We are a toy maker that moulds its own plastics and assembles by hand.
Our range lacks a steady outdoor flyer for beginners, so we need a radio-controlled toy hexacopter.

1. Volume: 50,000 a year.
2. Ready to fly, it fits a carton 530 x 530 x 100 mm.
3. Take-off mass stays under 250 g with accessory, the registration limit in our markets.
4. Leave lift and room for a 20 g clip-on camera, 45 x 45 x 30 mm high, under the middle. The camera's clip comes later.
5. Full lift is at least 1.4 times take-off weight.
6. It flies on our existing 7.4 V, 700 mAh pack: 55 x 30 x 13 mm, 38 g, with an XT30 power lead and a balance plug at one end. Hover with camera: 8 minutes.
7. The pack is reached only with a tool, and no small part may come loose when it is open.
8. A flat wall from any side meets a guard before a blade. A steady 4 N push on a guard must not reach the blades.
9. Apart from the propellers, no turning part can be touched with a 6 mm rod. A jammed propeller stops by itself within half a second.
10. It survives landing on one side at five times its weight.
11. Use: dry weather, 0 to 35 °C, short grass.
12. The pilot can tell the nose by day and sees lights from below at dusk.
13. Control is by 2.4 GHz radio, to 80 m in the open.
14. Parents change propellers and guards from outside with a screwdriver. Our service desk changes a motor without soldering.
15. Our final assembly has no soldering stations, and our largest press has 520 mm between its tie bars.
16. Factory cost: at most 14 euros without pack and transmitter.

# The design

**What 250 g leaves us**

Mass governs this craft. I plan for 200 g, but a sum of estimates for all the pieces comes to about 229 g, so I size the lift for that. With the camera it is 249 g, or 2.44 N. Lift of 1.4 times that is 3.4 N, or 0.57 N a rotor. A one-sided landing at five times the weight puts 12.2 N on one side of the undercarriage.

**Large slow propellers, geared**

A small brushed motor could carry a 65 mm propeller directly. The ideal hover power for a given lift goes with one over the diameter, so it would need twice the power of a 135 mm propeller, and the pack is fixed. I take 135 mm.

Such a propeller needs about 3.9 mN m at 5,000 rpm in hover. An 8.5 x 20 mm coreless motor gives 1.24 mN m an ampere over 0.08 A idle, so 1.97 mN m at a limit of 1.67 A. It can't drive the propeller directly. Brushless motors could, but each needs a three-phase controller, and the price rules out six of those. One 6:1 spur stage and one transistor a motor do the job.

At 6,500 rpm the propeller takes 6.6 mN m. Through 6:1 at 85% that is 6.6 / 5.1 / 1.24 + 0.08 = 1.12 A. Back-EMF of 5.1 V and 1.12 A x 1.54 ohm make 6.8 V, which the pack can still give under load. I estimate 0.63 N of lift a rotor there, 3.8 N in all, still to be tested. The drive's continuous rating is 6 mN m, so full throttle is for bursts.

**Six rotors and their guards**

The rotors stand on a 157.5 mm radius. In a hexagon that is also their spacing, so blade tips pass 157.5 - 135 = 22.5 mm apart. Neighbours turn opposite ways, which takes two hands of propeller, three of each. Two pips under each clockwise propeller match two under its arm. Two green propellers mark the nose.

Full rings round the blades would be safest. The missing 225 degrees of a 1.6 x 4 mm polypropylene (PP) rim weigh 1.7 g, or 10 g for six, and 249 g has no room for that. Each guard therefore covers 135 degrees on the outside. Its centre lies 5 mm outboard of the shaft, which puts the guards at least 11 mm ahead of the blades toward a flat wall from any side.

Guards moulded with the body would make a piece 474 by 430 mm. Even the short way that leaves the mould 45 mm a side between the tie bars, too little for its walls and guides. The shells alone are 353 mm across. Separate guards can also be replaced.

**Two thin shells as the frame**

Tubes in a central hub would be stiff, but they bring six more pieces and their joints. Two shells that meet on a level seam make closed arms, hide the leads and need no separate frame. Full lift bends an arm's root by only 0.63 N x 101 mm = 64 N mm, so filling and crashes set the wall.

I choose impact-grade PP at 0.8 mm. The longest flow, from the dome's middle to a pod's tip, is about 190 mm, or 240 times the wall. Whether an easy-flowing impact grade fills that, and at what clamping force, must be worked out before the mould is cut. A 1 mm wall would add about 15 g and break the mass limit. At 50,000 a year injection moulding is the clear process. It asks for draft, thin ribs and bosses cored up to the skin. Twelve 1.7 x 12 mm screws from below close the arms.

**Keeping the gears in mesh**

The teeth are module 0.4, 9 on 54, at 12.6 mm centres with 0.12 mm of backlash. That backlash is gone if the centres close by 0.12 / (2 tan 20°) = 0.16 mm. Seats in a thin shell that bends couldn't promise this. A nylon (PA6) carrier holds motor and shaft instead. Its motor socket and shaft tube are formed in one mould half, and the lower bush's seat in the other. It stands on two posts in cups of the lower shell.

At the current limit a tooth carries 1.97 / 1.8 = 1.1 N. The pinion is PA6 and the gear acetal, a pair that runs dry.

The shaft is stainless tube, 3 x 0.5 mm, which saves about 4.5 g over six solid ones. It runs in two oil-soaked bronze bushes, where ball bearings would cost more. At full speed the lower bush takes about 0.96 N from the gear: 0.96 / (3 x 2) = 0.16 MPa, times 1.02 m/s is 0.16 MPa m/s. Lift passes from the gear's hub into the same bush: 0.63 N on about 12 mm² at 1.5 m/s adds 0.08. The bronze allows 1.8 against steel; the acetal hub's wear must be tested. A cover below shuts off the gears, with twelve slits of 1 x 6 mm for air.

**Pack, door and skids**

The bay is 74.5 x 32 x 15.7 mm, open below. That leaves the pack 1.3 mm to swell, by rule of thumb 10% of its 13 mm, where a bay of 14.4 mm would leave only the foam pad's spring. A pad of soft foam, 3.2 mm thick and pressed to 2.7 mm, fills the gap. The 15 mm or so behind the pack takes the balance plug and the XT30 pair. Two tabs and two hooks carry the door, so its M2 screw only locks the slide. The screw's waist turns in a keeper hole smaller than its thread, so it stays with the door.

Two PP skids hold the belly 40 mm up. On a one-sided landing with the load below the legs, each takes 6.1 N at 19.5 mm from its knee. The 8 x 2.8 mm section there, with its bevelled edges, sees 119 / 9.7, about 12 MPa, and this PP yields at roughly 22. If the runner's middle strikes first, the lever is 27 mm and the stress about 17 MPa. Legs of 2.4 mm would see 23 MPa then, and could take a set.

**Electronics without soldering on the line**

One 45 x 54 mm board sits over the bay. It reaches the line complete, with its battery lead soldered on. Each motor, each light and the switch has its own keyed plug. The motor plugs bear 2 A, hence the 1.67 A limit. The controller reads each motor's shunt and stops all rotors when one stays at the limit for 0.2 s. It also stops them when a motor draws over 60% of its voltage over 1.54 ohm for 0.2 s. A jammed motor draws nearly all of that, a running one 1.12 x 1.54 / 6.8 = 25% at full throttle and about 0.11 x 1.54 / 1 = 17% at 1 V. The slide switch works a transistor that cuts every motor.

Four thin leads run in each arm through notched ribs. No lead crosses a turning joint. The aerial is a quarter-wave wire under the plastic upper shell. A strip with LEDs shines through a lens under each arm.

**Assembly and service**

Bushes, pinions and gears are pressed first, and each drive is built on its carrier. Switch, lenses and light boards go into the lower shell, then the six drives with their covers, then the control board and plugs. The upper shell closes over them. Propellers follow, then guards, which slide in under the blades, then skids, pack and door.

A propeller comes off with one cross screw and a guard with one screw from below. A motor unplugs, but only after six guards, six propellers and twelve shell screws are off. That is the price of a closed body.

**Check against the brief**

- Volume: not shown. Six of a kind mean 300,000 guards a year, so cavities, press time and assembly hours must be worked out.
- Carton: met, 474 mm across and 88 mm high.
- Mass: to be weighed. The heavier estimate is 249 g with camera, only 1 g under the limit, so other pieces must be lightened if the scales show more. The camera's mount must come out of that 1 g.
- Camera: room met, with 33 mm under the door screw's head and 62 mm between the soles. In a hard landing the skids may give enough for it to touch the floor. How far they give must be calculated, and the skids raised if need be. There is no mount for its clip yet.
- Lift: 3.8 / 2.44 = 1.56 by estimate, to be tested.
- Pack and hover: the pack fits, with 1.3 mm left for swelling. About 3.4 A from 80% of 0.7 Ah gives 9.9 minutes, to be tested.
- Tool-only door with no loose part: met for the screw, with a 2 mm thread behind a 1.7 mm hole. The glued foam pad must be pull tested.
- Wall before blade: met, by 11 mm.
- 4 N push: to be tested. I estimate contact at about 5 N on a spoke, and the rim gives more between spokes, so 4 N there isn't shown. That bend needs a sum, and the rim must be thickened if it reaches a blade. A bump above some 0.4 m/s can still bend a guard into its blade, and the blades are open between guards. A print on the upper shell and the leaflet must warn to keep fingers, hair and faces away from turning rotors. The print isn't in the model yet, and the shell needs flaming first so that PP takes the ink. A bump test must show that no piece of a blade flies off.
- 6 mm rod: met, with 1 mm slits and a 2 mm hole.
- Jam stop: set to 0.2 s, to be tested. At low throttle a jammed motor fed less than 2.6 V stays under the current limit. There the 60% rule stops it: at 1 V it draws about 1 / 1.54 = 0.65 A, where the rule allows 0.39 A. The jam stop rests on firmware and its watchdog, since no chip limits the current by itself.
- Landing: to be drop tested. A strike on the middle of a runner takes its legs to about 17 MPa, where they yield at roughly 22.
- 0 to 35 °C and grass: I estimate the board at 62 °C in hover, where its parts bear 85 °C. To be measured. At 0 °C the pack gives less and PP is more brittle, so both need cold tests. Fine grass could enter vents of 5 mm, so the gear covers have 1 mm slits. These open 69 mm² a cover, where six 5 mm holes would open 118. Whether they are narrow enough for fine grass, and the drive's heat behind them, are to be tested.
- Nose and lights: nose met, with two green propellers against four black. Six lights face down, their brightness at dusk still to be tested.
- Radio at 80 m: to be tested.
- Outside service and solder-free motor change: met, the latter slowly.
- No soldering on the line, and press size: met, with 353 mm shells, which leave the mould 83 mm a side.
- Cost: not costed. The parts list must be priced before release. Brushed motors with single transistors, bronze bushes and six identical drives serve it.

design.py (build123d, millimetres) builds the pieces and their assembly, and ends with product, the parts list, where each made piece names the folder of its shop programs. Its other words: bodies: what moves as one, the first standing still; joins: how the copies of a body hold; joints: a tree, each at 0 in the pose drawn; holds_by: the pair that keeps a setting, or hand, or load; couples: gears, screws, belts and cables; cables: drawn only; order: each copy with the way it comes from, and how far; show: about six seconds of the product at work; yearly: how many are made in a year; spec: the ratings, loads, sizes and flows of such a product; drives: what moves each axis; tools: tool points with their payload; balances: it walks, flies, swims or balances. Part 1 of 2:

FILE: design.py
"""X-a toy hexacopter: two moulded shells, six geared coreless drives, guards and skids."""

import functools
import math
from itertools import accumulate

from build123d import *


# ---- Layout. The nose points to -y. Heights are measured from the shells' seam; a pod's pieces are drawn about its rotor axis, +x outboard.
ARMS = 6
ARM_ANGLE = 360 / ARMS
ROTOR_R = 157.5
SEAM = 56  # over the floor
BLADE_ANGLES = (-88, -95, -87, -95, -76, -93)
DRAFT, RIB_DRAFT, LEAST_DRAFT = 1, 0.7, 0.5
LEAD_IN = 0.3

# ---- Shells
WALL = 0.8  # in PP, which fills the long arms at this thickness and springs back from a crash
RIB = 0.7
CREST_ROUND = 2
LOCATOR_H, LOCATOR_INSET, LOCATOR_ROWS = 1.2, 1.3, (1, 4, 9)  # ribs that rise past the seam inside the upper shell
HOLLOW_R, CREST_R, KEEL_R = 57.5, 47, 47  # between two arms: at the seam, at the deck's edge, at the belly's edge
# Half an arm, from the hollow to the tip: (x, y) of the seam, of the deck's edge and of the underside's edge
ARM_ROWS = [
    ((56, 23.4), (48, 15.8), (48.5, 16.6)),
    ((67, 19.7), (61, 10.6), (62, 12.8)),
    ((81, 16.6), (78, 7.8), (79, 10.8)),
    ((100, 13.6), (99, 5.8), (100, 9)),
    ((118, 12), (118, 4.9), (118, 8)),
    ((130, 11.7), (130, 5), (130, 8.2)),
    ((138, 12.8), (138, 6), (138, 10)),
    ((145.5, 15.2), (145.5, 7.2), (145.5, 12.6)),
    ((153.5, 16.2), (152.5, 7.6), (153.5, 13.6)),
    ((161.5, 14.9), (158.5, 7), (161, 12.9)),
    ((168.5, 11.5), (163, 5.4), (167, 10)),
    ((174, 6.4), (166, 3), (171.5, 5.5)),
    ((176.3, 0), (167.2, 0), (173.4, 0)),
]
UPPER_BULGE, LOWER_BULGE = (0.16, 0.56), (0.05, 0.66)  # a flank's control point, as shares of its run and rise
DOME_R, DOME_TOP, DOME_SHOULDER, DOME_GATE_R = 43.5, 31.5, (37, 28), 3
POD_TOP, POD_BOTTOM, BELLY = 11.3, -8, -16  # underside
DECK = [(DOME_R, 24), (60, 21), (78, 17.8), (100, 14.2), (118, 12.1), (134, POD_TOP)]  # radius, height
UNDERSIDE = [(KEEL_R + 1, BELLY), (67, -12), (86, POD_BOTTOM)]
SKIN_REACH = 185
VENTS = [(77.5, 13.9, 4.0), (82, 13.2, 3.8), (86.5, 12.4, 3.2)]  # x, y, length
VENT_W = 1.1
STEP_X, STEP_Z = 2.5, 7  # the step at the pod's end, in which the guard sits
NOSE_X, NOSE_R = 8, 4.3  # the boss that the guard's collar grips
TUBE_WINDOW = 9.4
SHELL_SCREWS = (90, 131)  # along each arm
LOWER_RIBS, UPPER_RIBS, UPPER_RIB_ZS = (62, 76), (66, 112), (14, 8)
WIRE_NOTCH, WIRE_NOTCH_Z = 7, -4
WELL_D, WELL_BORE, WELL_SEAT = 5.9, 4.1, -2.2  # screw wells
GEAR_WELL_R, PINION_WELL_R = 11.7, 5.8
CUP_D, CUP_BORE, CUP_H = 5.4, 3.75, 1.6  # locate the carrier's two posts, with 0.1 of play
PIP_D, PIP_H, ARM_PIPS, BLADE_PIP_X = 1.6, 0.4, [(126, 4), (126, -4)], 9  # two pips under each clockwise propeller and under its arm

# ---- Screws
SCREW_D, SCREW_L, PILOT, CLEAR, BOSS_D = 1.7, 6, 1.35, 2.0, 3.8
CAP_SCREW_D, CAP_SCREW_L, CAP_PILOT, CAP_CLEAR, CAP_BOSS_D = 1.4, 4, 1.1, 1.6, 3.2
SHELL_SCREW_L, SHELL_BOSS_D, SHELL_BOSS_BORE, SHELL_PILOT_Z = 12, 3.3, 1.9, 5.5  # the bosses are cored right up to the skin, in two steps
HUB_SCREW_L, HUB_SCREW_Z, HUB_SCREW_SEAT, CROSS_HOLE = 6, 20, 2.7, 1.5  # as thick as a cap screw: it bites in both walls of the hub and pins the shaft
DOOR_SCREW_D, DOOR_SCREW_L, DOOR_THREAD_L, DOOR_SCREW_WAIST, DOOR_SCREW_PITCH = 2, 8, 3.4, 1.5, 0.4  # captive M2
INSERT_D, INSERT_L, INSERT_HOLE_DEPTH = 3, 3, 4.5  # heat-set, M2
PILOT_DEPTH = 7

# ---- Drive
MODULE, PINION_TEETH, GEAR_TEETH, SHIFT, PRESSURE_ANGLE = 0.4, 9, 54, 0.3, 20
PINION_BACKLASH, GEAR_BACKLASH = 0.03, 0.09
RATIO = GEAR_TEETH / PINION_TEETH
MOTOR_X = -MODULE * (PINION_TEETH + GEAR_TEETH) / 2
MOTOR_D, MOTOR_L, MOTOR_SHAFT_D, MOTOR_SHAFT_OUT, MOTOR_NOSE_D, MOTOR_CAP_SUNK = 8.5, 20, 1, 5, 3, 0.4  # 8520 coreless motor
MOTOR_FACE = -4.2
PINION_Z, PINION_W, PINION_BORE = -7.7, 2.8, 0.98
GEAR_Z, GEAR_W, GEAR_WEB, GEAR_RIM_R, GEAR_HUB_D, GEAR_BORE = -7.5, 2, 0.9, 9.2, 5.4, 2.92
GEAR_HOLES, GEAR_HOLE_D, GEAR_HOLE_R = 5, 4.2, 6
SHAFT_D, JOURNAL_D, SHAFT_TOP, SHAFT_CHAMFER = 3, 2.96, 23, 0.2
SHAFT_BORE = 2  # drawn tube, 3 x 0.5
BUSH_BORE, BUSH_D, BUSH_W, BUSH_PRESS, BUSH_CHAMFER = 3, 6, 2, 0.08, 0.2
LOWER_BUSH_Z, UPPER_BUSH_Z, BUSH_PROUD, END_FLOAT = -1.1, 12.5, 0.1, 0.2  # float at each end
GEAR_HUB_TOP = LOWER_BUSH_Z - END_FLOAT
PLATE_Z, PLATE_T = LOWER_BUSH_Z + BUSH_PROUD, 1.2
PLATE_TOP = PLATE_Z + PLATE_T
TUBE_D, TUBE_BORE, TUBE_TOP = 8.1, 5.2, UPPER_BUSH_Z + BUSH_W - BUSH_PROUD
SOCKET_D, SOCKET_BORE, SOCKET_TOP, SOCKET_DRAFT, STOP_T, STOP_BORE = 10.8, 8.9, 6, 0.55, 0.7, 5.6
CRUSH_RIBS, CRUSH_BORE, CRUSH_D, CRUSH_L, CRUSH_LEAD = 6, 8.3, 0.8, 7, 1.5  # the ribs grip the can, 0.2 tight across
SIDE_SCREWS = [(MOTOR_X, 9.3), (MOTOR_X, -9.3)]
CAP_SCREWS = [(-18, 7.3), (-18, -7.3)]
TIP_SCREW = (14.6, 0)
STRUT_W, STRUT_RIB_H = 4.2, 4
COVER_T, COVER_R, COVER_DISH, COVER_NOSE_R, COVER_SLITS, COVER_SLIT, COVER_SLIT_R = 0.8, 12.6, 0.8, 3.8, 12, (6, 1), 7.4  # narrow, against grass
COVER_PEGS, COVER_PEG_D, COVER_PEG_H = [(-8.3, 10.3), (-8.3, -10.3)], 1.5, 1.4
REST_D, REST_TOP = 4, GEAR_Z - END_FLOAT - 0.1  # the shaft stands on this while its propeller is off, so that the cross holes meet

# ---- Motor cap
CAP_R, CAP_TOP, CAP_T, CAP_ROUND, CAP_FRONT, CAP_DRAFT = 7.4, 18.5, 0.9, 2, 3.9, 2.5
CAP_WINDOW, CAP_WINDOW_TOP, CAP_TONGUE_Z, CAP_EAR_T = (104, 148), 15.2, 10.2, 1
CAP_HOLE_R, CAP_FOOT = 7.1, [(10.6, 8), (7.6, 12.4)]  # the cone on the shell that blends into the cap: radius, height

# ---- Propeller, drawn for anticlockwise running
PROP_R, PROP_TOP = 67.5, 29
ROOT_HALF, SHOULDER_X, LEADING_Y, TRAILING_Y, NOTCH_X, TIP_HALF, TIP_ROUND = 5.6, 14, 6.2, -12.2, 7, 4.7, 2.2
CAMBER, CREST_Y, TWIST_RUN = 0.015, 8, 6  # the blade droops as a parabola from a crest line near its leading edge
ROOT_T, TIP_T, EDGE_THINNING, BLADE_ROWS = 1.3, 0.9, 0.35, 33
HUB_D, HUB_BOTTOM, HUB_VENT, HUB_SPOT_D = 6.4, UPPER_BUSH_Z + BUSH_W + END_FLOAT, 1.5, 3.2

# ---- Guard
GUARD_X, RIM_R, RIM_T, RIM_Z, RIM_H, RIM_ANGLE = 5, 73.5, 1.6, 28, 4, 67.5
BUMPER_T, BUMPER_H, BUMPER_ANGLE, BUMPER_RAMP = 2.1, 7.6, 13.5, 2
SPOKE_Z, SPOKE_T, KNEE_R, SPOKE_ANGLE = 10.4, 1.2, 65, 52.5
MID_SPOKE, SIDE_SPOKE = (4.6, 2.7, 2.5), (6.8, 4.4, 4)  # widths at the root, the knee and the rim
SPOKE_ROOT_R, SPOKE_SHIFT, STRUT_BEVEL = 4, 2, 0.4  # the side spokes start shifted toward the collar's open end
SPOKE_RIB_T, SPOKE_RIB_DEPTHS = (1.3, 1), (3.3, 3.3, 0.6)  # a rib under each spoke, through the knee: at its root and edge; at the collar, knee and rim
FLARE = [(7, -0.6), (5, 0.2), (3, 1.5), (1.5, 3.4), (0.1, 6)]  # a spoke blends into the rim: how far below its head, and how much wider
COLLAR_T, COLLAR_PLAY, PEG_PLAY, COLLAR_END = 2.6, 0.15, 0.3, STEP_X + 0.8
TOE_Y, TOE_W, TOE_H, TOE_TIP, GUARD_SLIDE = 5.8, 2.2, 1.8, 1.8, 1.1  # the collar's ends slide under the step's wall, which holds them down

# ---- Skid: a bowed runner with a broad sole. Its sections turn about a point across the craft; heights from the floor
SKID_X, SKID_R, SKID_ANGLE, SKID_T = -43, 100.5, 26.5, 1
RUNNER = [(SKID_R - 0.5, 0.03), (SKID_R - 0.6, 1.7), (98.4, 3), (94, 3)]
SOLE = [(92.3, 1.8), (89.5, 4.2), (70, 5.4)]
SOLE_INNER_X, SOLE_CORNER, SOLE_ANGLE = 31, (35.5, 22), 21.5
LEG_ANGLE, LEG_WIDTHS, LEG_T, LEG_FOOT_R, LEG_TOP_R, LEG_END_R, LEG_END_X = 24.2, (6.8, 8, 6.4), 2.8, 94.7, 80.5, 67, 20
SKID_SCREW_R, SKID_SCREW_GRIP, SKID_PEG_R, SKID_PEG_D = 75.2, 2.4, 71.3, 1.6  # the grip is what the leg keeps over the screw's sunk head
LEG_RIB_R, LEG_RIB_L, LEG_RIB_H, LEG_RIB_PITCH = 77, 28, 5.5, 2.8

# ---- Battery, bay and door
PACK_W, PACK_L, PACK_H, PACK_Y = 30, 55, 13, -5.5
BAY_W, BAY_FRONT, BAY_REAR, BAY_TOP = 32, -37.5, 37, -0.3
BAY_WINDOWS, BAY_WINDOW = (-28, -14, 0, 14), (22, 11)
LEAD_WINDOW_Y, LEAD_WINDOW = 30.5, (31.2, 11)  # over the pocket behind the pack: the board's lead comes down here
DOOR_T, DOOR_LAP, DOOR_SCREW_Y, DOOR_RAIL_H, DOOR_TAIL_W, DOOR_END = 1, 1.5, 40.2, 3, 24, 46
DOOR_BOSS_D, DOOR_BOSS_H, DOOR_BOSS_BORE, KEEPER_HOLE = 4.8, 5, 2.4, 1.7  # undone, the screw's thread hangs in the bore, over the keeper hole
TAB_X, TAB_W, TAB_L, TAB_Z = 8, 6, 2.5, WALL + 0.25
HOOK_Y, HOOK_W, HOOK_L = 42, 4, 2  # with the tabs, two hooks carry the door and the pack; the screw only locks the slide
XT30_BODY, XT30_PITCH, XT30_MATED, XT30_CUP, XT30_GRIP, XT30_NOSE = (10.2, 5.2), 5, 20, (2.4, 2.8), 4.4, 5.4  # Amass XT30U
POWER_Y = 30.5
PAD_W, PAD_L, PAD_ROUND, PAD_FREE, PAD_FITTED = 20, 30, 3, 3.2, 2.7
PACK_SWELL = 1.3  # a tenth of the pack's height, which the pad gives up as the pack ages

# ---- Lights
LIGHT_X = sum(SHELL_SCREWS) / 2
LENS_L, LENS_W, LENS_T, LENS_BULGE, LENS_FLANGE = 24, 7, 0.9, 1.8, (31, 8.8)
LENS_PIN_X, LENS_PIN_D, LENS_POST_D = 13.8, 1.3, 2.4
STRIP_L, STRIP_W, STRIP_T, STRIP_PAD = 48, 6, 0.8, (-10, 1.3)

# ---- Control board and switch
BOARD_W, BOARD_L, BOARD_T, BOARD_Y, BOARD_Z, BOARD_ROUND = 45, 54, 0.8, 3, 8, 2
BOARD_SCREWS = [(x, y) for x in (-13.5, 13.5) for y in (-20, 20)]
BOARD_HOLE = 2.2
# JST headers: pitch, body beyond the outer pins, width, height, height with the plug, and the pins' offset toward the keyway
PH, ZH, PLUG_GRIP = (2, 1.95, 4.5, 6, 8, 0.55), (1.5, 1.5, 3.5, 4.5, 5.6, 0.45), 0.04
# A bank of sockets on each of three edges serves two arms: x, y, turn, and the arms on its -x and +x sides
BANKS = [(19, -3, -90, (0, 5)), (0, 26.5, 0, (2, 1)), (-19, -3, 90, (4, 3))]
MOTOR_SOCKET_X, LIGHT_SOCKET_X, SWITCH_SOCKET_AT = 3.6, 9.9, (19, 24.5)
DRIVER_L, DRIVER_W, DRIVER_H, DRIVER_Y = 2, 2, 0.8, -6  # under the board behind each motor's socket, its transistor in a SON-6
POWER_PADS, AERIAL_PAD = [(-19.5, 23.5), (-19.5, 27.3)], (0, -21.5)  # plus, minus
SWITCH_L, SWITCH_W, SWITCH_H, SWITCH_Y, SWITCH_TRAVEL, LEVER = 8.6, 4.4, 4.5, 50, 2, (2, 1.5, 4)
LEAD_D, POWER_LEAD_D, LEAD_BEND = 0.6, 1.5, 3.5
AERIAL_D, AERIAL_RISE, AERIAL_RUN, AERIAL_BEND = 0.8, 4.5, 27, 2.5  # a quarter wave

MIN_Z = (Align.CENTER, Align.CENTER, Align.MIN)
MAX_Z = (Align.CENTER, Align.CENTER, Align.MAX)


def polar(radius, angle, x=0):
    return (x + radius * math.cos(math.radians(angle)), radius * math.sin(math.radians(angle)))


def on_arms(*spots, x=0):
    """The places (x, y) of one arm, on all six."""
    return [Rot(0, 0, k * ARM_ANGLE) * Pos(x + u, v) for k in range(ARMS) for u, v in spots]


def level(z):
    return Plane.XY.offset(z)


def post(d, z0, z1, draft=RIB_DRAFT):
    """A round post or pin, d across at z0, that narrows toward z1."""
    return Solid.make_cone(d / 2, d / 2 - abs(z1 - z0) * math.tan(math.radians(draft)), abs(z1 - z0), Plane((0, 0, z0), z_dir=(0, 0, z1 - z0)))


def block(length, width, z0, z1, draft=RIB_DRAFT):
    """A rib or pocket, length by width at z0, that narrows toward z1."""
    high, way = abs(z1 - z0), math.copysign(1, z1 - z0)
    less = high * math.tan(math.radians(draft))
    corner = Plane((-length / 2, way * width / 2, z0), x_dir=(1, 0, 0), z_dir=(0, -way, 0))
    return Solid.make_wedge(length, high, width, less, less, length - less, width - less, corner)


# ---------------------------------------------------------------- the skin

@functools.cache
def deck_line(side):
    """The deck's (side 1) or the underside's (side -1) fall from the centre to the arm."""
    rows = DECK if side > 0 else UNDERSIDE
    start = Vector(rows[1]) - Vector(rows[0]) if side > 0 else Vector(1, 0)
    return Edge.make_spline([Vector(p) for p in rows], [start.normalized(), Vector(1, 0)])


def deck_height(radius, side):
    return min((deck_line(side) @ (k / 200) for k in range(201)), key=lambda p: abs(p.X - radius)).Y


@functools.cache
def flank_lines(side, inset):
    """Four lines of points round one arm, from the seam to just past the deck's edge, moved in by inset."""
    run, rise = UPPER_BULGE if side > 0 else LOWER_BULGE
    hollow = (polar(HOLLOW_R, ARM_ANGLE / 2), polar(CREST_R if side > 0 else KEEL_R, ARM_ANGLE / 2))
    half = [hollow, *((seam, crest if side > 0 else keel) for seam, crest, keel in ARM_ROWS)]
    rows = [((a[0], -a[1]), (b[0], -b[1])) for a, b in half] + half[-2::-1]
    ribs = []
    for foot, head in rows:
        a, c = Vector(foot), Vector(*head, deck_height(math.hypot(*head), side))
        ribs.append((a, Vector(a.X + run * (c.X - a.X), a.Y + run * (c.Y - a.Y), rise * c.Z), c))
    lines = []
    for t in (0, 0.35, 0.7, 1.05):
        line = [a * (1 - t) ** 2 + b * 2 * t * (1 - t) + c * t * t for a, b, c in ribs]
        ring = [line[-2].rotate(Axis.Z, -ARM_ANGLE), *line, line[1].rotate(Axis.Z, ARM_ANGLE)]
        moved = []
        for (a, b, c), before, point, after in zip(ribs, ring, line, ring[2:]):
            along = (point - before).normalized() + (after - point).normalized()
            up = (b - a) * (1 - t) + (c - b) * t if t else Vector(0, 0, side)
            moved.append(point - along.cross(up).normalized() * side * inset)
        lines.append(moved)
    return lines


def arm_spline(points, z=None):
    """A curve round one arm, square to both hollows; laid flat at z if that is given."""
    seam = flank_lines(1, 0)[0]
    steps = [0, *accumulate((b - a).length for a, b in zip(seam, seam[1:]))]
    speed = math.dist(tuple(points[0])[:2], tuple(points[1])[:2]) / steps[1]
    ways = [Vector(polar(speed, 90 + way * ARM_ANGLE / 2)) for way in (-1, 1)]
    return Edge.make_spline([p if z is None else Vector(p.X, p.Y, z) for p in points], ways, parameters=steps, scale=False)


def all_round(*shapes):
    return [shape.rotate(Axis.Z, k * ARM_ANGLE) for k in range(ARMS) for shape in shapes]


def seam_face(inset):
    return Face(Wire(all_round(arm_spline(flank_lines(1, inset)[0], 0))))


@functools.cache
def star(side, inset):
    """The star-shaped body on one side of the seam: lofted flanks, cut off by the turned deck. Inner ones reach 2 past the seam."""
    lines, far, near = flank_lines(side, inset), side * (DOME_TOP + 5), -2 * side * bool(inset)
    curves, lid, base = [arm_spline(line) for line in lines], arm_spline(lines[-1], far), arm_spline(lines[0], near)
    walls = [*Shell.make_loft([Wire(c) for c in curves]).faces(), Face.make_surface_from_curves(curves[-1], lid)]
    walls += [Face.make_surface_from_curves(base, curves[0])] if inset else []
    flanks = Solid(Shell([*all_round(*walls), Face(Wire(all_round(lid))), Face(Wire(all_round(base)))]))
    with BuildPart() as body:
        with BuildSketch(Plane.XZ):
            with BuildLine():
                fall = deck_line(side).moved(Pos(0, -side * inset))
                add(fall)
                centre = (0, DOME_TOP - inset) if side > 0 else (0, BELLY + inset)
                if side > 0:
                    spot = Line(centre, (DOME_GATE_R, centre[1]))
                    crown = TangentArc(spot @ 1, Vector(DOME_SHOULDER) - Vector(0.2, 1) * inset, tangent=(1, 0))
                    TangentArc(crown @ 1, fall @ 0 - Vector(inset, 0), tangent=crown % 1)
                    if inset:
                        Line(fall @ 0 - Vector(inset, 0), fall @ 0)
                else:
                    Line(centre, fall @ 0)
                Polyline(fall @ 1, (SKIN_REACH, (fall @ 1).Y), (SKIN_REACH, -5 * side), (0, -5 * side), centre)
            make_face()
        revolve(axis=Axis.Z)
    sharp = (flanks & body.part.rotate(Axis.Z, ARM_ANGLE / 4)).solid()
    crest = [edge for edge in sharp.edges().filter_by(GeomType.BSPLINE) if all(5 < side * (edge @ t).Z < DECK[0][1] - inset - 0.2 for t in (0, 0.5, 1))]
    return sharp.fillet(CREST_ROUND - inset, crest) if side > 0 else sharp


def upper_body(inset):
    """The upper shell's outside, or what lies inset within it: the star, stepped at each pod round the guard's boss."""
    with BuildPart() as step:
        with Locations((STEP_X - inset + 15, 0)):
            add(block(30, 40, POD_TOP + 2, STEP_Z - inset, 3))
        with BuildSketch(level(STEP_Z - inset)):
            with Locations((NOSE_X / 2, 0)):
                SlotCenterToCenter(NOSE_X, 2 * (NOSE_R - inset))
        extrude(amount=POD_TOP - STEP_Z, taper=2 * DRAFT, mode=Mode.SUBTRACT)
    with BuildPart() as body:
        add(star(1, inset))
        with Locations(*on_arms((ROTOR_R + MOTOR_X, 0))):
            (foot_r, foot_z), (top_r, top_z) = CAP_FOOT
            with Locations((0, 0, foot_z - inset)):
                Cone(foot_r - inset / 2, top_r - inset / 2, top_z - foot_z, align=MIN_Z)
        with Locations(*on_arms((ROTOR_R, 0))):
            add(step.part, mode=Mode.SUBTRACT)
    return body.part


def lower_body(inset):
    """The lower shell's outside, or what lies inset within it: the star less the battery bay."""
    with BuildPart() as body:
        add(star(-1, inset))
        with Locations((0, (BAY_FRONT + BAY_REAR) / 2)):
            add(block(BAY_W + 2 * inset, BAY_REAR - BAY_FRONT + 2 * inset, BELLY - 1, BAY_TOP + inset, DRAFT), mode=Mode.SUBTRACT)
    return body.part


# ---------------------------------------------------------------- shells

def toe_windows():
    """The gaps at the foot of each pod's step, into which the guard's toes slide."""
    return [place * block(2, TOE_W + 0.5, STEP_Z - 2 * WALL, STEP_Z + TOE_H + 0.1, 2) for place in on_arms((STEP_X - 0.5, TOE_Y), (STEP_X - 0.5, -TOE_Y), x=ROTOR_R)]


def make_upper_shell():
    screws = on_arms(*[(x, 0) for x in SHELL_SCREWS])
    with BuildPart() as room:
        add(upper_body(WALL))
        with Locations(*screws):  # screw bosses
            add(post(SHELL_BOSS_D - 0.07, -4, DECK[1][1], -LEAST_DRAFT), mode=Mode.SUBTRACT)
        for x, z in zip(UPPER_RIBS, UPPER_RIB_ZS):
            with Locations(*on_arms((x, 0))):
                add(block(RIB, 44, deck_height(x, 1), z, LEAST_DRAFT), mode=Mode.SUBTRACT)
        with Locations((0, SWITCH_Y + 2)):  # holds the switch down
            add(block(RIB + 0.3, 4, DECK[1][1], -4, LEAST_DRAFT), mode=Mode.SUBTRACT)
    with BuildPart() as shell:
        add(upper_body(0))
        add(room.part, mode=Mode.SUBTRACT)
        with BuildSketch(level(0.1)):
            with Locations(*on_arms((ROTOR_R + MOTOR_X, 0))):
                Circle(CAP_HOLE_R)
            with Locations(*on_arms((ROTOR_R + MOTOR_X / 2, 0))):
                SlotCenterToCenter(-MOTOR_X, TUBE_WINDOW)
            with Locations(*on_arms(TIP_SCREW, x=ROTOR_R + GUARD_SLIDE / 2)):
                SlotCenterToCenter(GUARD_SLIDE, BOSS_D + PEG_PLAY)
            for x, y, length in VENTS:
                with Locations(*on_arms((x, y), (x, -y))):
                    Rectangle(VENT_W, length)
        extrude(amount=DECK[0][1], mode=Mode.SUBTRACT)
        add(toe_windows(), mode=Mode.SUBTRACT)
        for x in SHELL_SCREWS:
            with BuildPart(mode=Mode.PRIVATE) as core:
                with BuildSketch(Plane.XZ):
                    top, tip = deck_height(x, 1) - WALL - 0.1, WELL_SEAT + SHELL_SCREW_L
                    Polygon((0, 0), (SHELL_BOSS_BORE / 2, 0), (SHELL_BOSS_BORE / 2 - 0.08, SHELL_PILOT_Z - LEAD_IN), (PILOT / 2, SHELL_PILOT_Z), (PILOT / 2, tip), (PILOT / 2 - 0.08, top), (0, top), align=None)
                revolve(axis=Axis.Z)
            with Locations(*on_arms((x, 0))):
                add(core.part, mode=Mode.SUBTRACT)
    return shell.part


def skid_spots(radius):
    x, y = polar(radius, LEG_ANGLE, SKID_X)
    return [(x, y), (x, -y), (-x, -y), (-x, y)]


def tab_notches():
    """The two gaps in the bay's front wall through which the door's tabs reach over the floor."""
    return [Pos(x, BAY_FRONT - 0.5) * block(TAB_W + 1.2, 4, BAY_TOP + WALL + 1, BELLY + WALL, DRAFT) for x in (-TAB_X, TAB_X)]


def make_lower_shell():
    wells, tips = on_arms(*[(x, 0) for x in SHELL_SCREWS]), on_arms(TIP_SCREW, x=ROTOR_R)
    bosses, cups, floor = skid_spots(SKID_SCREW_R), on_arms(*SIDE_SCREWS, x=ROTOR_R), POD_BOTTOM + WALL
    with BuildPart() as cradle:  # for the switch
        with Locations((0, SWITCH_Y + 3)):
            with GridLocations(SWITCH_L + RIB + 0.4, 0, 2, 1):
                add(block(RIB + 0.4, 10, BELLY, -0.5))
            with GridLocations(SWITCH_L / 2, 0, 2, 1):
                add(block(RIB + 0.4, 8, BELLY, -SWITCH_W))
        with Locations((0, SWITCH_Y - 0.15 - RIB / 2)):
            add(block(SWITCH_L + 1, RIB + 0.4, BELLY, -SWITCH_W + 1.2))
        with Locations((0, SWITCH_Y + SWITCH_H + 2.15)):
            with GridLocations(SWITCH_L - 2 * RIB - 0.4, 0, 2, 1):
                add(block(RIB + 0.2, 4.2, BELLY / 2, -0.5))
    with BuildPart() as rib:
        add(block(RIB + 0.3, 44, BELLY, WIRE_NOTCH_Z / 2))
        add(block(6, WIRE_NOTCH + 1, 0, WIRE_NOTCH_Z, 10), mode=Mode.SUBTRACT)
    with BuildPart() as room:
        add(lower_body(WALL))
        with Locations(*wells):
            add(post(WELL_D + 0.1, POD_BOTTOM, -STRIP_T), mode=Mode.SUBTRACT)
        with Locations(*tips):
            add(post(WELL_D, POD_BOTTOM, PLATE_Z), mode=Mode.SUBTRACT)
            with Locations((WELL_D / 2, 0)):
                add(block(WELL_D, WELL_D - 0.4, POD_BOTTOM, PLATE_Z), mode=Mode.SUBTRACT)
        with Locations(*on_arms(*[(x, 0) for x in LOWER_RIBS])):
            add(rib.part, mode=Mode.SUBTRACT)
        with Locations(*bosses):
            add(post(BOSS_D + 0.2, BELLY, BELLY + PILOT_DEPTH), mode=Mode.SUBTRACT)
        with Locations((0, DOOR_SCREW_Y)):
            add(post(2 * INSERT_D + 0.2, BELLY, BELLY + INSERT_HOLE_DEPTH + WALL), mode=Mode.SUBTRACT)
        with Locations(*cups):
            add(post(CUP_D, POD_BOTTOM, floor + CUP_H), mode=Mode.SUBTRACT)
        with Locations(*on_arms(*[(x, y + math.copysign(CUP_D / 2 + 0.5, y)) for x, y in SIDE_SCREWS], x=ROTOR_R)):  # joins each cup to the wall
            add(block(RIB, CUP_BORE, POD_BOTTOM, floor + CUP_H), mode=Mode.SUBTRACT)
        with Locations(*[Rot(0, 0, turn) * leg * Pos(LEG_RIB_R, 0) for turn in (0, 180) for leg in LEGS]):  # lead each leg's load into the bay's wall
            with GridLocations(0, LEG_RIB_PITCH, 1, 2):
                add(block(LEG_RIB_L, RIB + 0.1, BELLY, BELLY + LEG_RIB_H), mode=Mode.SUBTRACT)
        with Locations(*on_arms(*[(x, way * (y - 1)) for x, y in (ARM_ROWS[row][0] for row in LOCATOR_ROWS) for way in (1, -1)])):
            add(block(RIB + 0.4, 4, BELLY, LOCATOR_H), mode=Mode.SUBTRACT)
        add(cradle.part, mode=Mode.SUBTRACT)
    with BuildPart() as shell:
        add(lower_body(0))
        extrude(seam_face(LOCATOR_INSET), LOCATOR_H, dir=(0, 0, 1))
        add(room.part, mode=Mode.SUBTRACT)
        with Locations(*BOARD_SCREWS):
            add(post(BOSS_D + 0.1, BAY_TOP + WALL, BOARD_Z))
        with Locations((0, PACK_Y)):  # the pack's end stops
            with GridLocations(BAY_W - 8, PACK_L + 2, 2, 2):
                add(block(8, RIB + 0.2, BAY_TOP, BAY_TOP - 4))
        with BuildSketch(level(POD_BOTTOM)):
            with Locations(*on_arms((ROTOR_R, 0))):
                Circle(GEAR_WELL_R)
            with Locations(*on_arms((ROTOR_R + MOTOR_X, 0))):
                Circle(PINION_WELL_R)
            with Locations(*cups):
                Circle(CLEAR / 2)
            with Locations(*on_arms(*COVER_PEGS, x=ROTOR_R)):
                Circle(COVER_PEG_D / 2 + 0.05)
            with Locations(*on_arms((LIGHT_X, 0))):
                SlotOverall(LENS_L + 0.3, LENS_W + 0.3)
        extrude(amount=WALL, mode=Mode.SUBTRACT)
        with Locations(*cups):
            add(post(CUP_BORE, floor, floor + CUP_H, -DRAFT), mode=Mode.SUBTRACT)
            add(post(CUP_BORE + 0.5, floor + CUP_H, floor + CUP_H - LEAD_IN, 45), mode=Mode.SUBTRACT)
        with Locations(*[Rot(0, 0, k * ARM_ANGLE) * Pos(x, y) for k in range(1, ARMS, 2) for x, y in ARM_PIPS]):
            add(post(PIP_D, POD_BOTTOM, POD_BOTTOM - PIP_H, 30))
        with Locations(*wells, *tips):
            add(post(WELL_BORE + 0.15, POD_BOTTOM - 1, WELL_SEAT), mode=Mode.SUBTRACT)
            Cylinder(CLEAR / 2, -2 * POD_BOTTOM, mode=Mode.SUBTRACT)
        with BuildSketch(level(BAY_TOP)):
            with Locations(*[(0, y) for y in BAY_WINDOWS]):
                RectangleRounded(*BAY_WINDOW, 2)
            with Locations((0, LEAD_WINDOW_Y)):
                RectangleRounded(*LEAD_WINDOW, 1)
        extrude(amount=WALL, mode=Mode.SUBTRACT)
        with BuildSketch(level(BELLY)):  # slots for the door's hooks
            with Locations((0, HOOK_Y + (DOOR_T + TAB_L) / 2)):
                with GridLocations(2 * TAB_X, 0, 2, 1):
                    Rectangle(HOOK_W + 0.6, DOOR_T + TAB_L + 0.4)
        extrude(amount=WALL, mode=Mode.SUBTRACT)
        with Locations((0, DOOR_SCREW_Y, BELLY)):
            Cylinder(INSERT_D / 2, INSERT_HOLE_DEPTH, align=MIN_Z, mode=Mode.SUBTRACT)
        add(tab_notches(), mode=Mode.SUBTRACT)
        with Locations((0, HOLLOW_R)):  # notch for the switch's lever
            add(block(LEVER[0] + SWITCH_TRAVEL + 1.4, 2 * (HOLLOW_R - SWITCH_Y - SWITCH_H), 2, -(SWITCH_W + LEVER[1] + 1) / 2, 2), mode=Mode.SUBTRACT)
        with Locations(*[(x, y, BELLY) for x, y in bosses]):
            Cylinder(PILOT / 2, PILOT_DEPTH - WALL, align=MIN_Z, mode=Mode.SUBTRACT)
        with Locations(*[(x, y, BELLY) for x, y in skid_spots(SKID_PEG_R)]):
            Cylinder(SKID_PEG_D / 2 + 0.1, WALL, align=MIN_Z, mode=Mode.SUBTRACT)
        with Locations(*[(x, y, BOARD_Z) for x, y in BOARD_SCREWS]):
            Cylinder(PILOT / 2, PILOT_DEPTH, align=MAX_Z, mode=Mode.SUBTRACT)
    return shell.part


def make_battery_door():
    front, rear = BAY_FRONT + 0.5, BAY_REAR + DOOR_LAP
    with BuildPart() as door:
        with BuildSketch(level(BELLY)) as plate:
            with Locations((0, (front + rear) / 2)):
                RectangleRounded(BAY_W + 2 * DOOR_LAP, rear - front, 2)
            with Locations((0, BAY_REAR)):
                RectangleRounded(DOOR_TAIL_W, 2 * (DOOR_END - BAY_REAR), 2)
            with Locations(*[(x, HOOK_Y - HOOK_L / 2) for x in (-TAB_X, TAB_X)]):  # the mould reaches the hooks through these
                Rectangle(HOOK_W, HOOK_L, mode=Mode.SUBTRACT)
        extrude(amount=-DOOR_T)
        with Locations((0, DOOR_SCREW_Y)):
            add(post(DOOR_BOSS_D, BELLY, BELLY - DOOR_BOSS_H, DRAFT))
            add(post(DOOR_BOSS_BORE, BELLY, BELLY - DOOR_BOSS_H + DOOR_T), mode=Mode.SUBTRACT)
            with Locations((0, 0, BELLY)):
                Hole(KEEPER_HOLE / 2, DOOR_BOSS_H)
        with GridLocations(BAY_W - 2 * DOOR_T, 0, 2, 1):  # ribs that locate it in the bay
            add(block(DOOR_T + 0.1, PACK_L - 5, BELLY, BELLY + PAD_FITTED - PACK_SWELL - 0.2))
        with Locations((0, (front + rear) / 2)):  # rails that keep it flat against the pad
            with GridLocations(BAY_W - 2 * DOOR_T, 0, 2, 1):
                add(block(DOOR_T, rear - front - 2, BELLY - DOOR_T, BELLY - DOOR_T - DOOR_RAIL_H, DRAFT))
        for y, width, length in ((front, TAB_W, TAB_L), (HOOK_Y, HOOK_W, HOOK_L)):
            with Locations(*[(x, y, BELLY) for x in (-TAB_X, TAB_X)]):
                with Locations((0, DOOR_T / 2)):
                    Box(width, DOOR_T, TAB_Z, align=MIN_Z)
                with Locations((0, (DOOR_T - length) / 2, TAB_Z)):
                    Box(width, length + DOOR_T, DOOR_T, align=MIN_Z)
        lips = door.edges().filter_by(Axis.X).filter_by_position(Axis.Z, BELLY + TAB_Z - 0.01, BELLY + TAB_Z + 0.01).group_by(Axis.Y)
        chamfer(lips[0] + lips[2], LEAD_IN)
    return door.part


def make_battery_pad():
    with BuildPart() as pad:
        with BuildSketch():
            RectangleRounded(PAD_W, PAD_L, PAD_ROUND)
        extrude(amount=PAD_FREE)
    return pad.part


# ---------------------------------------------------------------- drive

def make_motor_carrier():
    floor = POD_BOTTOM + WALL
    with BuildPart() as carrier:
        with BuildSketch(level(PLATE_Z)):
            Polygon(SIDE_SCREWS[0], CAP_SCREWS[0], CAP_SCREWS[1], SIDE_SCREWS[1], (0, -STRUT_W / 2), (0, STRUT_W / 2), align=None)
            offset(amount=BOSS_D / 2 + 0.1)
            with Locations((TIP_SCREW[0] / 2, 0)):
                SlotCenterToCenter(TIP_SCREW[0], STRUT_W)
        extrude(amount=PLATE_T)
        add(post(TUBE_D, PLATE_Z, TUBE_TOP))
        with Locations((MOTOR_X, 0)):
            add(post(SOCKET_D, PLATE_Z, SOCKET_TOP))
            add(post(SOCKET_D, PLATE_Z, MOTOR_FACE - STOP_T))
        with Locations((MOTOR_X / 2 + 0.5, 0)):  # web from socket to tube
            add(block(5, RIB + 0.2, PLATE_TOP, SOCKET_TOP - 1))
        with Locations((TIP_SCREW[0] / 2 + 0.5, 0)):  # rib along the strut
            add(block(8.4, RIB + 0.1, PLATE_TOP, PLATE_TOP + STRUT_RIB_H))
        with Locations(*SIDE_SCREWS):
            add(post(BOSS_D, PLATE_Z, floor))
        chamfer(carrier.edges().group_by(Axis.Z)[0], LEAD_IN)
        with Locations(*SIDE_SCREWS):
            Cylinder(PILOT / 2, -2 * floor, mode=Mode.SUBTRACT)
            add(post(PILOT + 2 * LEAD_IN, floor, floor + LEAD_IN, 45), mode=Mode.SUBTRACT)
        with Locations(*CAP_SCREWS):
            add(post(CAP_BOSS_D, PLATE_Z, PLATE_TOP - CAP_SCREW_L))
            Cylinder(CAP_PILOT / 2, -2 * floor, mode=Mode.SUBTRACT)
        with Locations(TIP_SCREW):
            Cylinder(CLEAR / 2, -2 * floor, mode=Mode.SUBTRACT)
        with BuildSketch(Plane.XZ):  # both bush seats, 6 x 2, with their lead-ins
            seat, low = (BUSH_D - BUSH_PRESS) / 2, LOWER_BUSH_Z + BUSH_W
            Polygon((0, PLATE_Z), (seat + 0.3, PLATE_Z), (seat, PLATE_Z + 0.3), (seat, low), (TUBE_BORE / 2 - 0.15, low), (TUBE_BORE / 2, UPPER_BUSH_Z),
                    (seat, UPPER_BUSH_Z), (seat, TUBE_TOP - 0.3), (seat + 0.3, TUBE_TOP), (0, TUBE_TOP), align=None)
        revolve(axis=Axis.Z, mode=Mode.SUBTRACT)
        with Locations((MOTOR_X, 0, MOTOR_FACE)):  # socket for an 8520 motor
            add(post(SOCKET_BORE, 0, MOTOR_L, -SOCKET_DRAFT), mode=Mode.SUBTRACT)
            with PolarLocations((CRUSH_BORE + CRUSH_D) / 2, CRUSH_RIBS):
                Cylinder(CRUSH_D / 2, CRUSH_L, align=MIN_Z)
                add(post(CRUSH_D, CRUSH_L, CRUSH_L + CRUSH_LEAD, 12))
            Cylinder(STOP_BORE / 2, 2 * STOP_T, mode=Mode.SUBTRACT)
        with Locations((MOTOR_X, 0, SOCKET_TOP)):
            Cone(SOCKET_BORE / 2, SOCKET_BORE / 2 + 0.35, 0.7, align=MAX_Z, mode=Mode.SUBTRACT)
    return carrier.part


def cap_notch(z1, start, end):
    """A sector of the cap's wall, cut away from below up to z1; it narrows upward."""
    def fan(z, less):
        return Wire.make_polygon([(*polar(r, a, MOTOR_X), z) for r, a in ((3, start + less), (14, start + less), (14, end - less), (3, end - less))])
    return Solid.make_loft([fan(PLATE_TOP - 1, -3), fan(z1, 0)], ruled=True)


def cap_body(inset):
    with BuildPart() as body:
        with Locations((MOTOR_X, 0)):
            add(post(2 * (CAP_R - inset), PLATE_TOP, CAP_TOP - inset, CAP_DRAFT))
        fillet(body.edges().sort_by(Axis.Z)[-1], CAP_ROUND - inset)
    return body.part


def make_motor_cap():
    with BuildPart() as cap:
        add(cap_body(0))
        add(cap_body(CAP_T), mode=Mode.SUBTRACT)
        with Locations((MOTOR_X + CAP_FRONT + 5, 0)):  # open toward the rotor shaft
            add(block(10, 20, CAP_TOP + 1, PLATE_TOP - 1, DRAFT), mode=Mode.SUBTRACT)
        add([cap_notch(CAP_WINDOW_TOP, *CAP_WINDOW), cap_notch(CAP_WINDOW_TOP, 360 - CAP_WINDOW[1], 360 - CAP_WINDOW[0])], mode=Mode.SUBTRACT)
        add(cap_notch(CAP_TONGUE_Z, CAP_WINDOW[1] - 10, 370 - CAP_WINDOW[1]), mode=Mode.SUBTRACT)  # way for the leads
        with Locations((MOTOR_X + 2, 0)):  # keeps the motor in its socket
            add(post(1.8, CAP_TOP - CAP_T, MOTOR_FACE + MOTOR_L - MOTOR_CAP_SUNK + 0.1, 3))
        with BuildSketch(level(PLATE_TOP)):  # ears
            for (x, y), way in zip(CAP_SCREWS, (1, -1)):
                SlotCenterPoint(((x + MOTOR_X) / 2, y + way * 0.3), (x, y), CAP_BOSS_D + 0.4)
            with Locations((MOTOR_X, 0)):
                Circle(CAP_R - 0.1, mode=Mode.SUBTRACT)
            with Locations(*CAP_SCREWS):
                Circle(CAP_CLEAR / 2, mode=Mode.SUBTRACT)
        extrude(amount=CAP_EAR_T)
    return cap.part


def dish_outline(z, inset):
    with BuildSketch(level(z)) as outline:
        Circle(COVER_R - inset)
        with Locations((MOTOR_X, 0)):
            Circle(COVER_NOSE_R - inset)
    return outline.sketch


def make_gear_cover():
    with BuildPart() as cover:
        with BuildSketch(level(POD_BOTTOM)):
            Polygon(SIDE_SCREWS[0], (MOTOR_X - 4, 2), (MOTOR_X - 4, -2), SIDE_SCREWS[1], (0, -10.1), (0, 10.1), align=None)
            offset(amount=2.4)
            Circle(COVER_R)
        extrude(amount=-COVER_T)
        extrude(dish_outline(POD_BOTTOM - COVER_T, 0), -COVER_DISH)  # clears the gears and the motor's shaft
        extrude(dish_outline(POD_BOTTOM, COVER_T + 0.1), -COVER_DISH, mode=Mode.SUBTRACT)
        with BuildSketch(level(POD_BOTTOM)):
            with Locations(TIP_SCREW):
                Circle(WELL_BORE / 2 + 0.2)
            with PolarLocations(COVER_SLIT_R, COVER_SLITS, 180 / COVER_SLITS):
                SlotOverall(*COVER_SLIT)
            with Locations(*SIDE_SCREWS, (MOTOR_X, 0)):
                Circle(CLEAR / 2)
        extrude(amount=-COVER_T - COVER_DISH, mode=Mode.SUBTRACT)
        add(post(REST_D, POD_BOTTOM - COVER_DISH, REST_TOP, 5))
        add(post(REST_D - 2 * COVER_T, POD_BOTTOM - COVER_DISH - COVER_T, REST_TOP - COVER_T, 5), mode=Mode.SUBTRACT)
        with Locations(*COVER_PEGS):
            add(post(COVER_PEG_D, POD_BOTTOM, POD_BOTTOM + COVER_PEG_H))
        chamfer(cover.edges().group_by(Axis.Z)[-1], LEAD_IN)
    return cover.part


def gear_face(teeth, shift, backlash):
    """An involute spur gear's outline, with a tooth on +x."""
    pitch, angle = MODULE * teeth / 2, math.radians(PRESSURE_ANGLE)
    base, tip, root = pitch * math.cos(angle), pitch + MODULE * (1 + shift), pitch - MODULE * (1.25 - shift)
    thick = MODULE * (math.pi / 2 + 2 * shift * math.tan(angle)) - backlash

    def half(r):
        roll = math.acos(min(base / r, 1))
        return math.degrees(thick / 2 / pitch + math.tan(angle) - angle - math.tan(roll) + roll)

    low = max(base, root)
    radii, step = [low + (tip - low) * f for f in (0, 0.1, 0.35, 0.65, 1)], 360 / teeth
    with BuildLine() as tooth:
        for way in (-1, 1):
            Spline(*[polar(r, way * half(r)) for r in radii])
            if root < base:
                Line(polar(root, way * half(base)), polar(base, way * half(base)))
        ThreePointArc(polar(tip, -half(tip)), (tip, 0), polar(tip, half(tip)))
        ThreePointArc(polar(root, half(low)), polar(root, step / 2), polar(root, step - half(low)))
    return Face(Wire([edge.rotate(Axis.Z, k * step) for k in range(teeth) for edge in tooth.edges()]))


def make_main_gear():
    with BuildPart() as gear:
        extrude(gear_face(GEAR_TEETH, -SHIFT, GEAR_BACKLASH).moved(Pos(0, 0, GEAR_Z)), GEAR_W, dir=(0, 0, 1))
        add(post(2 * GEAR_RIM_R, GEAR_Z + GEAR_W, GEAR_Z + GEAR_WEB, 5), mode=Mode.SUBTRACT)
        add(post(GEAR_HUB_D, GEAR_Z + GEAR_WEB, GEAR_HUB_TOP, DRAFT))
        with BuildSketch(level(GEAR_Z)):
            Circle(GEAR_BORE / 2)
            with PolarLocations(GEAR_HOLE_R, GEAR_HOLES):
                Circle(GEAR_HOLE_D / 2)
        extrude(amount=GEAR_HUB_TOP - GEAR_Z, mode=Mode.SUBTRACT)
        chamfer(gear.faces().sort_by(Axis.Z)[-1].inner_wires()[0].edges(), 0.3)
    return gear.part


def make_pinion():
    with BuildPart() as pinion:
        extrude(gear_face(PINION_TEETH, SHIFT, PINION_BACKLASH), PINION_W, dir=(0, 0, 1))
        Hole(PINION_BORE / 2)
        chamfer(pinion.faces().sort_by(Axis.Z)[-1].inner_wires()[0].edges(), 0.2)
    return pinion.part


def make_rotor_shaft():
    with BuildPart() as shaft:
        with BuildSketch(Plane.XZ) as outline:  # the thicker end is knurled for the gear; the knurl is drawn plain
            Polygon((0, GEAR_Z), (SHAFT_D / 2, GEAR_Z), (SHAFT_D / 2, GEAR_HUB_TOP - 0.3), (JOURNAL_D / 2, GEAR_HUB_TOP - 0.3), (JOURNAL_D / 2, SHAFT_TOP), (0, SHAFT_TOP), align=None)
            ends = outline.vertices().group_by(Axis.Y)
            chamfer([ends[k].sort_by(Axis.X)[-1] for k in (0, -1)], SHAFT_CHAMFER)
        revolve(axis=Axis.Z)
        Hole(SHAFT_BORE / 2)
        with Locations(Location((0, 0, HUB_SCREW_Z), (90, 0, 0))):
            Hole(CROSS_HOLE / 2)
    return shaft.part


# ---------------------------------------------------------------- propeller, guard, skid

BLADE_XS = [(PROP_R + 4.5) * (2 * k / (BLADE_ROWS - 1) - 1) for k in range(BLADE_ROWS)]


def blade_section(x):
    """At x along the blades: the chord's middle, half the chord, and the greatest thickness."""
    out, twist = (abs(x) - SHOULDER_X) / (PROP_R - SHOULDER_X), math.tanh(x / TWIST_RUN)
    out = (out + math.hypot(out, 0.1)) / 2
    chord = (LEADING_Y - TRAILING_Y) / 2
    return twist * (LEADING_Y + TRAILING_Y) / 2 * (1 - out), chord + (TIP_HALF - chord) * out, ROOT_T + (TIP_T - ROOT_T) * out


def camber_z(x, y):
    return PROP_TOP - blade_section(x)[2] / 2 - CAMBER * (y - CREST_Y * math.tanh(x / TWIST_RUN)) ** 2


def blade_wire(x):
    middle, half, thick = blade_section(x)
    skins = [[Vector(x, middle + s * half, camber_z(x, middle + s * half) + way * thick / 2 * (1 - EDGE_THINNING * s * s)) for s in (-1.25, 0, 1.25)] for way in (1, -1)]
    return Wire([*(Edge.make_spline(skin, parameters=[0, 1, 2]) for skin in skins), *(Edge.make_line(skins[0][k], skins[1][k]) for k in (0, -1))])


@functools.cache
def make_propeller_ccw():
    blade = [(NOTCH_X, -ROOT_HALF - 0.2), (SHOULDER_X, TRAILING_Y), (PROP_R, -TIP_HALF), (PROP_R, TIP_HALF), (SHOULDER_X, LEADING_Y)]
    with BuildPart() as propeller:
        add(Solid.make_loft([blade_wire(x) for x in BLADE_XS]))
        with BuildSketch(level(HUB_BOTTOM)) as plan:
            Polygon(*blade, *[(-x, -y) for x, y in blade], align=None)
            fillet([v for v in plan.vertices() if abs(v.X) > PROP_R - 1], TIP_ROUND)
            fillet([v for v in plan.vertices() if abs(v.Y) > -TRAILING_Y - 0.1], 1.5)
        extrude(amount=PROP_TOP, mode=Mode.INTERSECT)
        add(post(HUB_D, PROP_TOP - 0.9, HUB_BOTTOM, DRAFT))
        with Locations((0, 0, HUB_BOTTOM)):
            Cylinder(SHAFT_D / 2, SHAFT_TOP + END_FLOAT - HUB_BOTTOM, align=MIN_Z, mode=Mode.SUBTRACT)
            Cone(SHAFT_D / 2 + 0.3, SHAFT_D / 2, 0.3, align=MIN_Z, mode=Mode.SUBTRACT)
            Cylinder(HUB_VENT / 2, PROP_TOP, align=MIN_Z, mode=Mode.SUBTRACT)
        add(hub_screw_hole(), mode=Mode.SUBTRACT)
    return propeller.part


def hub_screw_hole(reach=3):
    with BuildPart() as hole:
        with Locations(Location((0, HUB_SCREW_SEAT, HUB_SCREW_Z), (-90, 0, 0))):
            Cylinder(HUB_SPOT_D / 2, reach, align=MIN_Z)
            Cylinder(CAP_PILOT / 2, HUB_SCREW_L, align=MAX_Z)
    return hole.part


def make_propeller_cw():
    with BuildPart() as propeller:
        add(make_propeller_ccw())
        mirror(about=Plane.YZ, mode=Mode.REPLACE)
        with PolarLocations(BLADE_PIP_X, 2):  # tell it from the other hand
            add(post(PIP_D + 0.6, camber_z(BLADE_PIP_X, 0), camber_z(BLADE_PIP_X, 0) - ROOT_T / 2 - PIP_H, 25))
    return propeller.part


SPOKE_LINE = [(SPOKE_ROOT_R, SPOKE_Z), (KNEE_R, SPOKE_Z), (RIM_R - 0.1, RIM_Z - 0.6)]


def band(line, thick):
    """A section of even thickness along a line of (radius, height)."""
    ways = [(Vector(b) - Vector(a)).normalized() for a, b in zip(line, line[1:])]
    mitres = [(a + b).cross(Vector(0, 0, 1)) / (1 + a.dot(b)) * thick / 2 for a, b in zip([ways[0], *ways], [*ways, ways[-1]])]
    return [Vector(p) + m for p, m in zip(line, mitres)] + [Vector(p) - m for p, m in zip(line, mitres)][::-1]


def strut_sections(line, thick, widths, shift=0):
    """The sections of a flat bar with bevelled edges along a line of (x, z), with a width at each point; its start is shifted sideways."""
    faces, sections = band(line, thick), []
    for k, ((x, z), width) in enumerate(zip(line, widths)):
        half = [(faces[k].X, width / 2 - STRUT_BEVEL, faces[k].Y), (x, width / 2, z), (faces[-1 - k].X, width / 2 - STRUT_BEVEL, faces[-1 - k].Y)]
        sections.append(Wire.make_polygon([(u, way * v + (0 if k else shift), w) for way in (1, -1) for u, v, w in half[::way]]))
    return sections


def strut(line, thick, widths, shift=0):
    return Solid.make_loft(strut_sections(line, thick, widths, shift), ruled=True)


def spoke_rib(shift):
    sections = []
    for k, ((x, z), depth) in enumerate(zip(SPOKE_LINE, SPOKE_RIB_DEPTHS)):
        edge, (root_t, edge_t) = band(SPOKE_LINE, 2 * depth)[k], SPOKE_RIB_T
        half = [(x, root_t / 2, z), (edge.X, edge_t / 2, edge.Y)]
        sections.append(Wire.make_polygon([(u, way * v + (0 if k else shift), w) for way in (1, -1) for u, v, w in half[::way]]))
    return Solid.make_loft(sections, ruled=True)


def spoke_flare(width):
    knee, head = Vector(SPOKE_LINE[1]), Vector(SPOKE_LINE[2])
    line = [tuple(head + (knee - head) * below / (head.Y - knee.Y))[:2] for below, _ in FLARE]
    return Solid.make_loft(strut_sections(line, SPOKE_T - 0.1, [width + wider for _, wider in FLARE]))

def swept(section, x, start, end):
    """A section of (radius, height), turned about an upright axis at x from one angle to another."""
    face = Face(Wire.make_polygon([(p[0], 0, p[1]) for p in map(tuple, section)]))
    return Solid.revolve(face, end - start, Axis.Z).rotate(Axis.Z, start).moved(Pos(x, 0))


def rim_section(thick, high):
    """Drafted both ways from the parting line at its middle."""
    inner, lean = RIM_R - RIM_T / 2 - (thick - RIM_T) / 6, high / 2 * math.tan(math.radians(3))
    outer = inner + thick
    return [(inner, RIM_Z), (inner + lean, RIM_Z - high / 2), (outer - lean, RIM_Z - high / 2), (outer, RIM_Z), (outer - lean, RIM_Z + high / 2), (inner + lean, RIM_Z + high / 2)]


def bumper_ramp(way):
    ends = ((BUMPER_ANGLE, BUMPER_T, BUMPER_H), (BUMPER_ANGLE + BUMPER_RAMP, RIM_T - 0.3, RIM_H - 0.4))
    return Solid.make_loft([Wire.make_polygon([(*polar(r, way * angle, GUARD_X), z) for r, z in rim_section(thick, high)]) for angle, thick, high in ends], ruled=True)


def make_guard():
    collar_top = SPOKE_Z + SPOKE_T / 2
    with BuildPart() as guard:
        add(swept(rim_section(RIM_T, RIM_H), GUARD_X, -RIM_ANGLE, RIM_ANGLE))
        add(swept(rim_section(BUMPER_T, BUMPER_H), GUARD_X, -BUMPER_ANGLE, BUMPER_ANGLE))
        add([bumper_ramp(1), bumper_ramp(-1)])
        for way, widths in ((0, MID_SPOKE), (1, SIDE_SPOKE), (-1, SIDE_SPOKE)):
            with Locations(Pos(GUARD_X, 0) * Rot(0, 0, way * SPOKE_ANGLE)):
                add(strut(SPOKE_LINE, SPOKE_T, widths, way * SPOKE_SHIFT))
                add(spoke_rib(way * SPOKE_SHIFT))
                add(spoke_flare(widths[-1]))
        with BuildSketch(level(collar_top)):
            with Locations((NOSE_X / 2, 0)):
                SlotCenterToCenter(NOSE_X, 2 * (NOSE_R + COLLAR_PLAY + COLLAR_T))
        extrude(amount=STEP_Z - collar_top, taper=DRAFT)
        with Locations(TIP_SCREW):  # peg for its screw
            add(post(BOSS_D, SPOKE_Z, PLATE_TOP))
        with BuildSketch(level(collar_top)):
            with Locations((NOSE_X / 2, 0)):
                SlotCenterToCenter(NOSE_X, 2 * (NOSE_R + COLLAR_PLAY))
        extrude(amount=STEP_Z - collar_top, taper=-DRAFT, mode=Mode.SUBTRACT)
        with Locations((COLLAR_END - 10, 0)):
            add(block(20, 30, collar_top + 0.1, STEP_Z - 0.1, LEAST_DRAFT), mode=Mode.SUBTRACT)
        with BuildSketch(*[Plane.XZ.offset(y) for y in (TOE_Y, -TOE_Y)]):
            top = STEP_Z + TOE_H
            Polygon((TOE_TIP, STEP_Z), (COLLAR_END + 0.5, STEP_Z), (COLLAR_END + 0.5, top), (TOE_TIP + 0.2, top), (TOE_TIP, top - 0.2), align=None)
        extrude(amount=TOE_W / 2, both=True)
        with Locations((*TIP_SCREW, PLATE_TOP)):
            Cylinder(PILOT / 2, PILOT_DEPTH, align=MIN_Z, mode=Mode.SUBTRACT)
            add(post(PILOT + 2 * LEAD_IN, 0, LEAD_IN, 45), mode=Mode.SUBTRACT)
    return guard.part


LEG_TOP = SEAM + BELLY
LEG_LINE = [(LEG_FOOT_R, RUNNER[-1][1]), (LEG_TOP_R, LEG_TOP - LEG_T / 2), (LEG_END_R, LEG_TOP - LEG_T / 2)]
LEGS = [Pos(SKID_X, 0) * Rot(0, 0, way * LEG_ANGLE) for way in (1, -1)]


def make_skid():
    ends = [polar(RUNNER[-1][0], way * SOLE_ANGLE, SKID_X) for way in (1, -1)]
    with BuildPart() as skid:
        add(swept(band(RUNNER + SOLE, SKID_T), SKID_X, -SKID_ANGLE, SKID_ANGLE))
        with BuildSketch():
            with BuildLine():
                Spline(ends[0], SOLE_CORNER, (SOLE_INNER_X, 0), (SOLE_CORNER[0], -SOLE_CORNER[1]), ends[1])
                tips = [polar(RUNNER[-1][0], way * (SKID_ANGLE + 2), SKID_X) for way in (1, -1)]
                Polyline(ends[1], tips[1], (SKID_R, tips[1][1]), (SKID_R, tips[0][1]), tips[0], ends[0])
            make_face()
        extrude(amount=LEG_TOP, mode=Mode.INTERSECT)
        with Locations(*LEGS):
            add(strut(LEG_LINE, LEG_T, LEG_WIDTHS))
        split(bisect_by=Plane.YZ.offset(LEG_END_X))
        with Locations(*skid_spots(SKID_PEG_R)[:2]):
            add(post(SKID_PEG_D, LEG_TOP, LEG_TOP + WALL + 0.2, 5))
        with Locations(*[(x, y, LEG_TOP) for x, y in skid_spots(SKID_SCREW_R)[:2]]):
            Hole(CLEAR / 2, LEG_T)
            with Locations((0, 0, -SKID_SCREW_GRIP)):  # sinks the screw's head
                Cylinder(BOSS_D / 2, LEG_T, align=MAX_Z, mode=Mode.SUBTRACT)
    return skid.part


# ---------------------------------------------------------------- lights and boards

def lens_body(inset):
    with BuildPart() as body:
        with BuildSketch(level(POD_BOTTOM + WALL + LENS_T)):
            SlotOverall(LENS_L - 2 * inset, LENS_W - 2 * inset)
        extrude(amount=-WALL - LENS_T - LENS_BULGE + inset, taper=DRAFT)
        fillet(body.faces().sort_by(Axis.Z)[0].edges(), LENS_BULGE - inset)
    return body.part


def make_lens():
    with BuildPart() as lens:
        add(lens_body(0))
        with BuildSketch(level(POD_BOTTOM + WALL)):
            SlotOverall(*LENS_FLANGE)
        extrude(amount=LENS_T)
        add(lens_body(LENS_T), mode=Mode.SUBTRACT)
        with GridLocations(2 * LENS_PIN_X, 0, 2, 1):
            add(post(LENS_POST_D, POD_BOTTOM + WALL + LENS_T, -STRIP_T, DRAFT))
            add(post(LENS_PIN_D, -STRIP_T, 0.4, 3))
    return lens.part


def make_light_board():
    with BuildPart() as board:
        with BuildSketch():
            RectangleRounded(STRIP_L, STRIP_W, 1)
            with Locations(*[(x - LIGHT_X, 0) for x in SHELL_SCREWS]):
                Circle(BOARD_HOLE / 2, mode=Mode.SUBTRACT)
            with GridLocations(2 * LENS_PIN_X, 0, 2, 1):
                Circle(LENS_PIN_D / 2 + 0.1, mode=Mode.SUBTRACT)
        extrude(amount=STRIP_T)
    return board.part


def board_outline():
    with BuildSketch() as outline:
        with Locations((0, BOARD_Y)):
            RectangleRounded(BOARD_W, BOARD_L, BOARD_ROUND)
    return outline.sketch


def make_control_board():
    with BuildPart() as board:
        extrude(board_outline(), BOARD_T)
        with Locations(*BOARD_SCREWS):
            Hole(BOARD_HOLE / 2)
    return board.part


# ---------------------------------------------------------------- bought parts

def make_bush():
    with BuildPart() as bush:
        Cylinder(BUSH_D / 2, BUSH_W, align=MIN_Z)
        Hole(BUSH_BORE / 2)
        chamfer(bush.edges().filter_by(GeomType.CIRCLE), BUSH_CHAMFER)
    return bush.part


def make_motor_can():
    with BuildPart() as can:
        Cylinder(MOTOR_D / 2, MOTOR_L, align=MAX_Z)
        fillet(can.edges().group_by(Axis.Z)[-1], 0.4)
        Cylinder(MOTOR_NOSE_D / 2, 0.5, align=MIN_Z)
        with Locations((0, 0, -MOTOR_L)):
            Cylinder(MOTOR_D / 2 - 0.5, 2 * MOTOR_CAP_SUNK, mode=Mode.SUBTRACT)
        with Locations((0, 0, 0.5)):
            Hole(MOTOR_SHAFT_D / 2 + 0.03, MOTOR_L - 1.5)
    return can.part
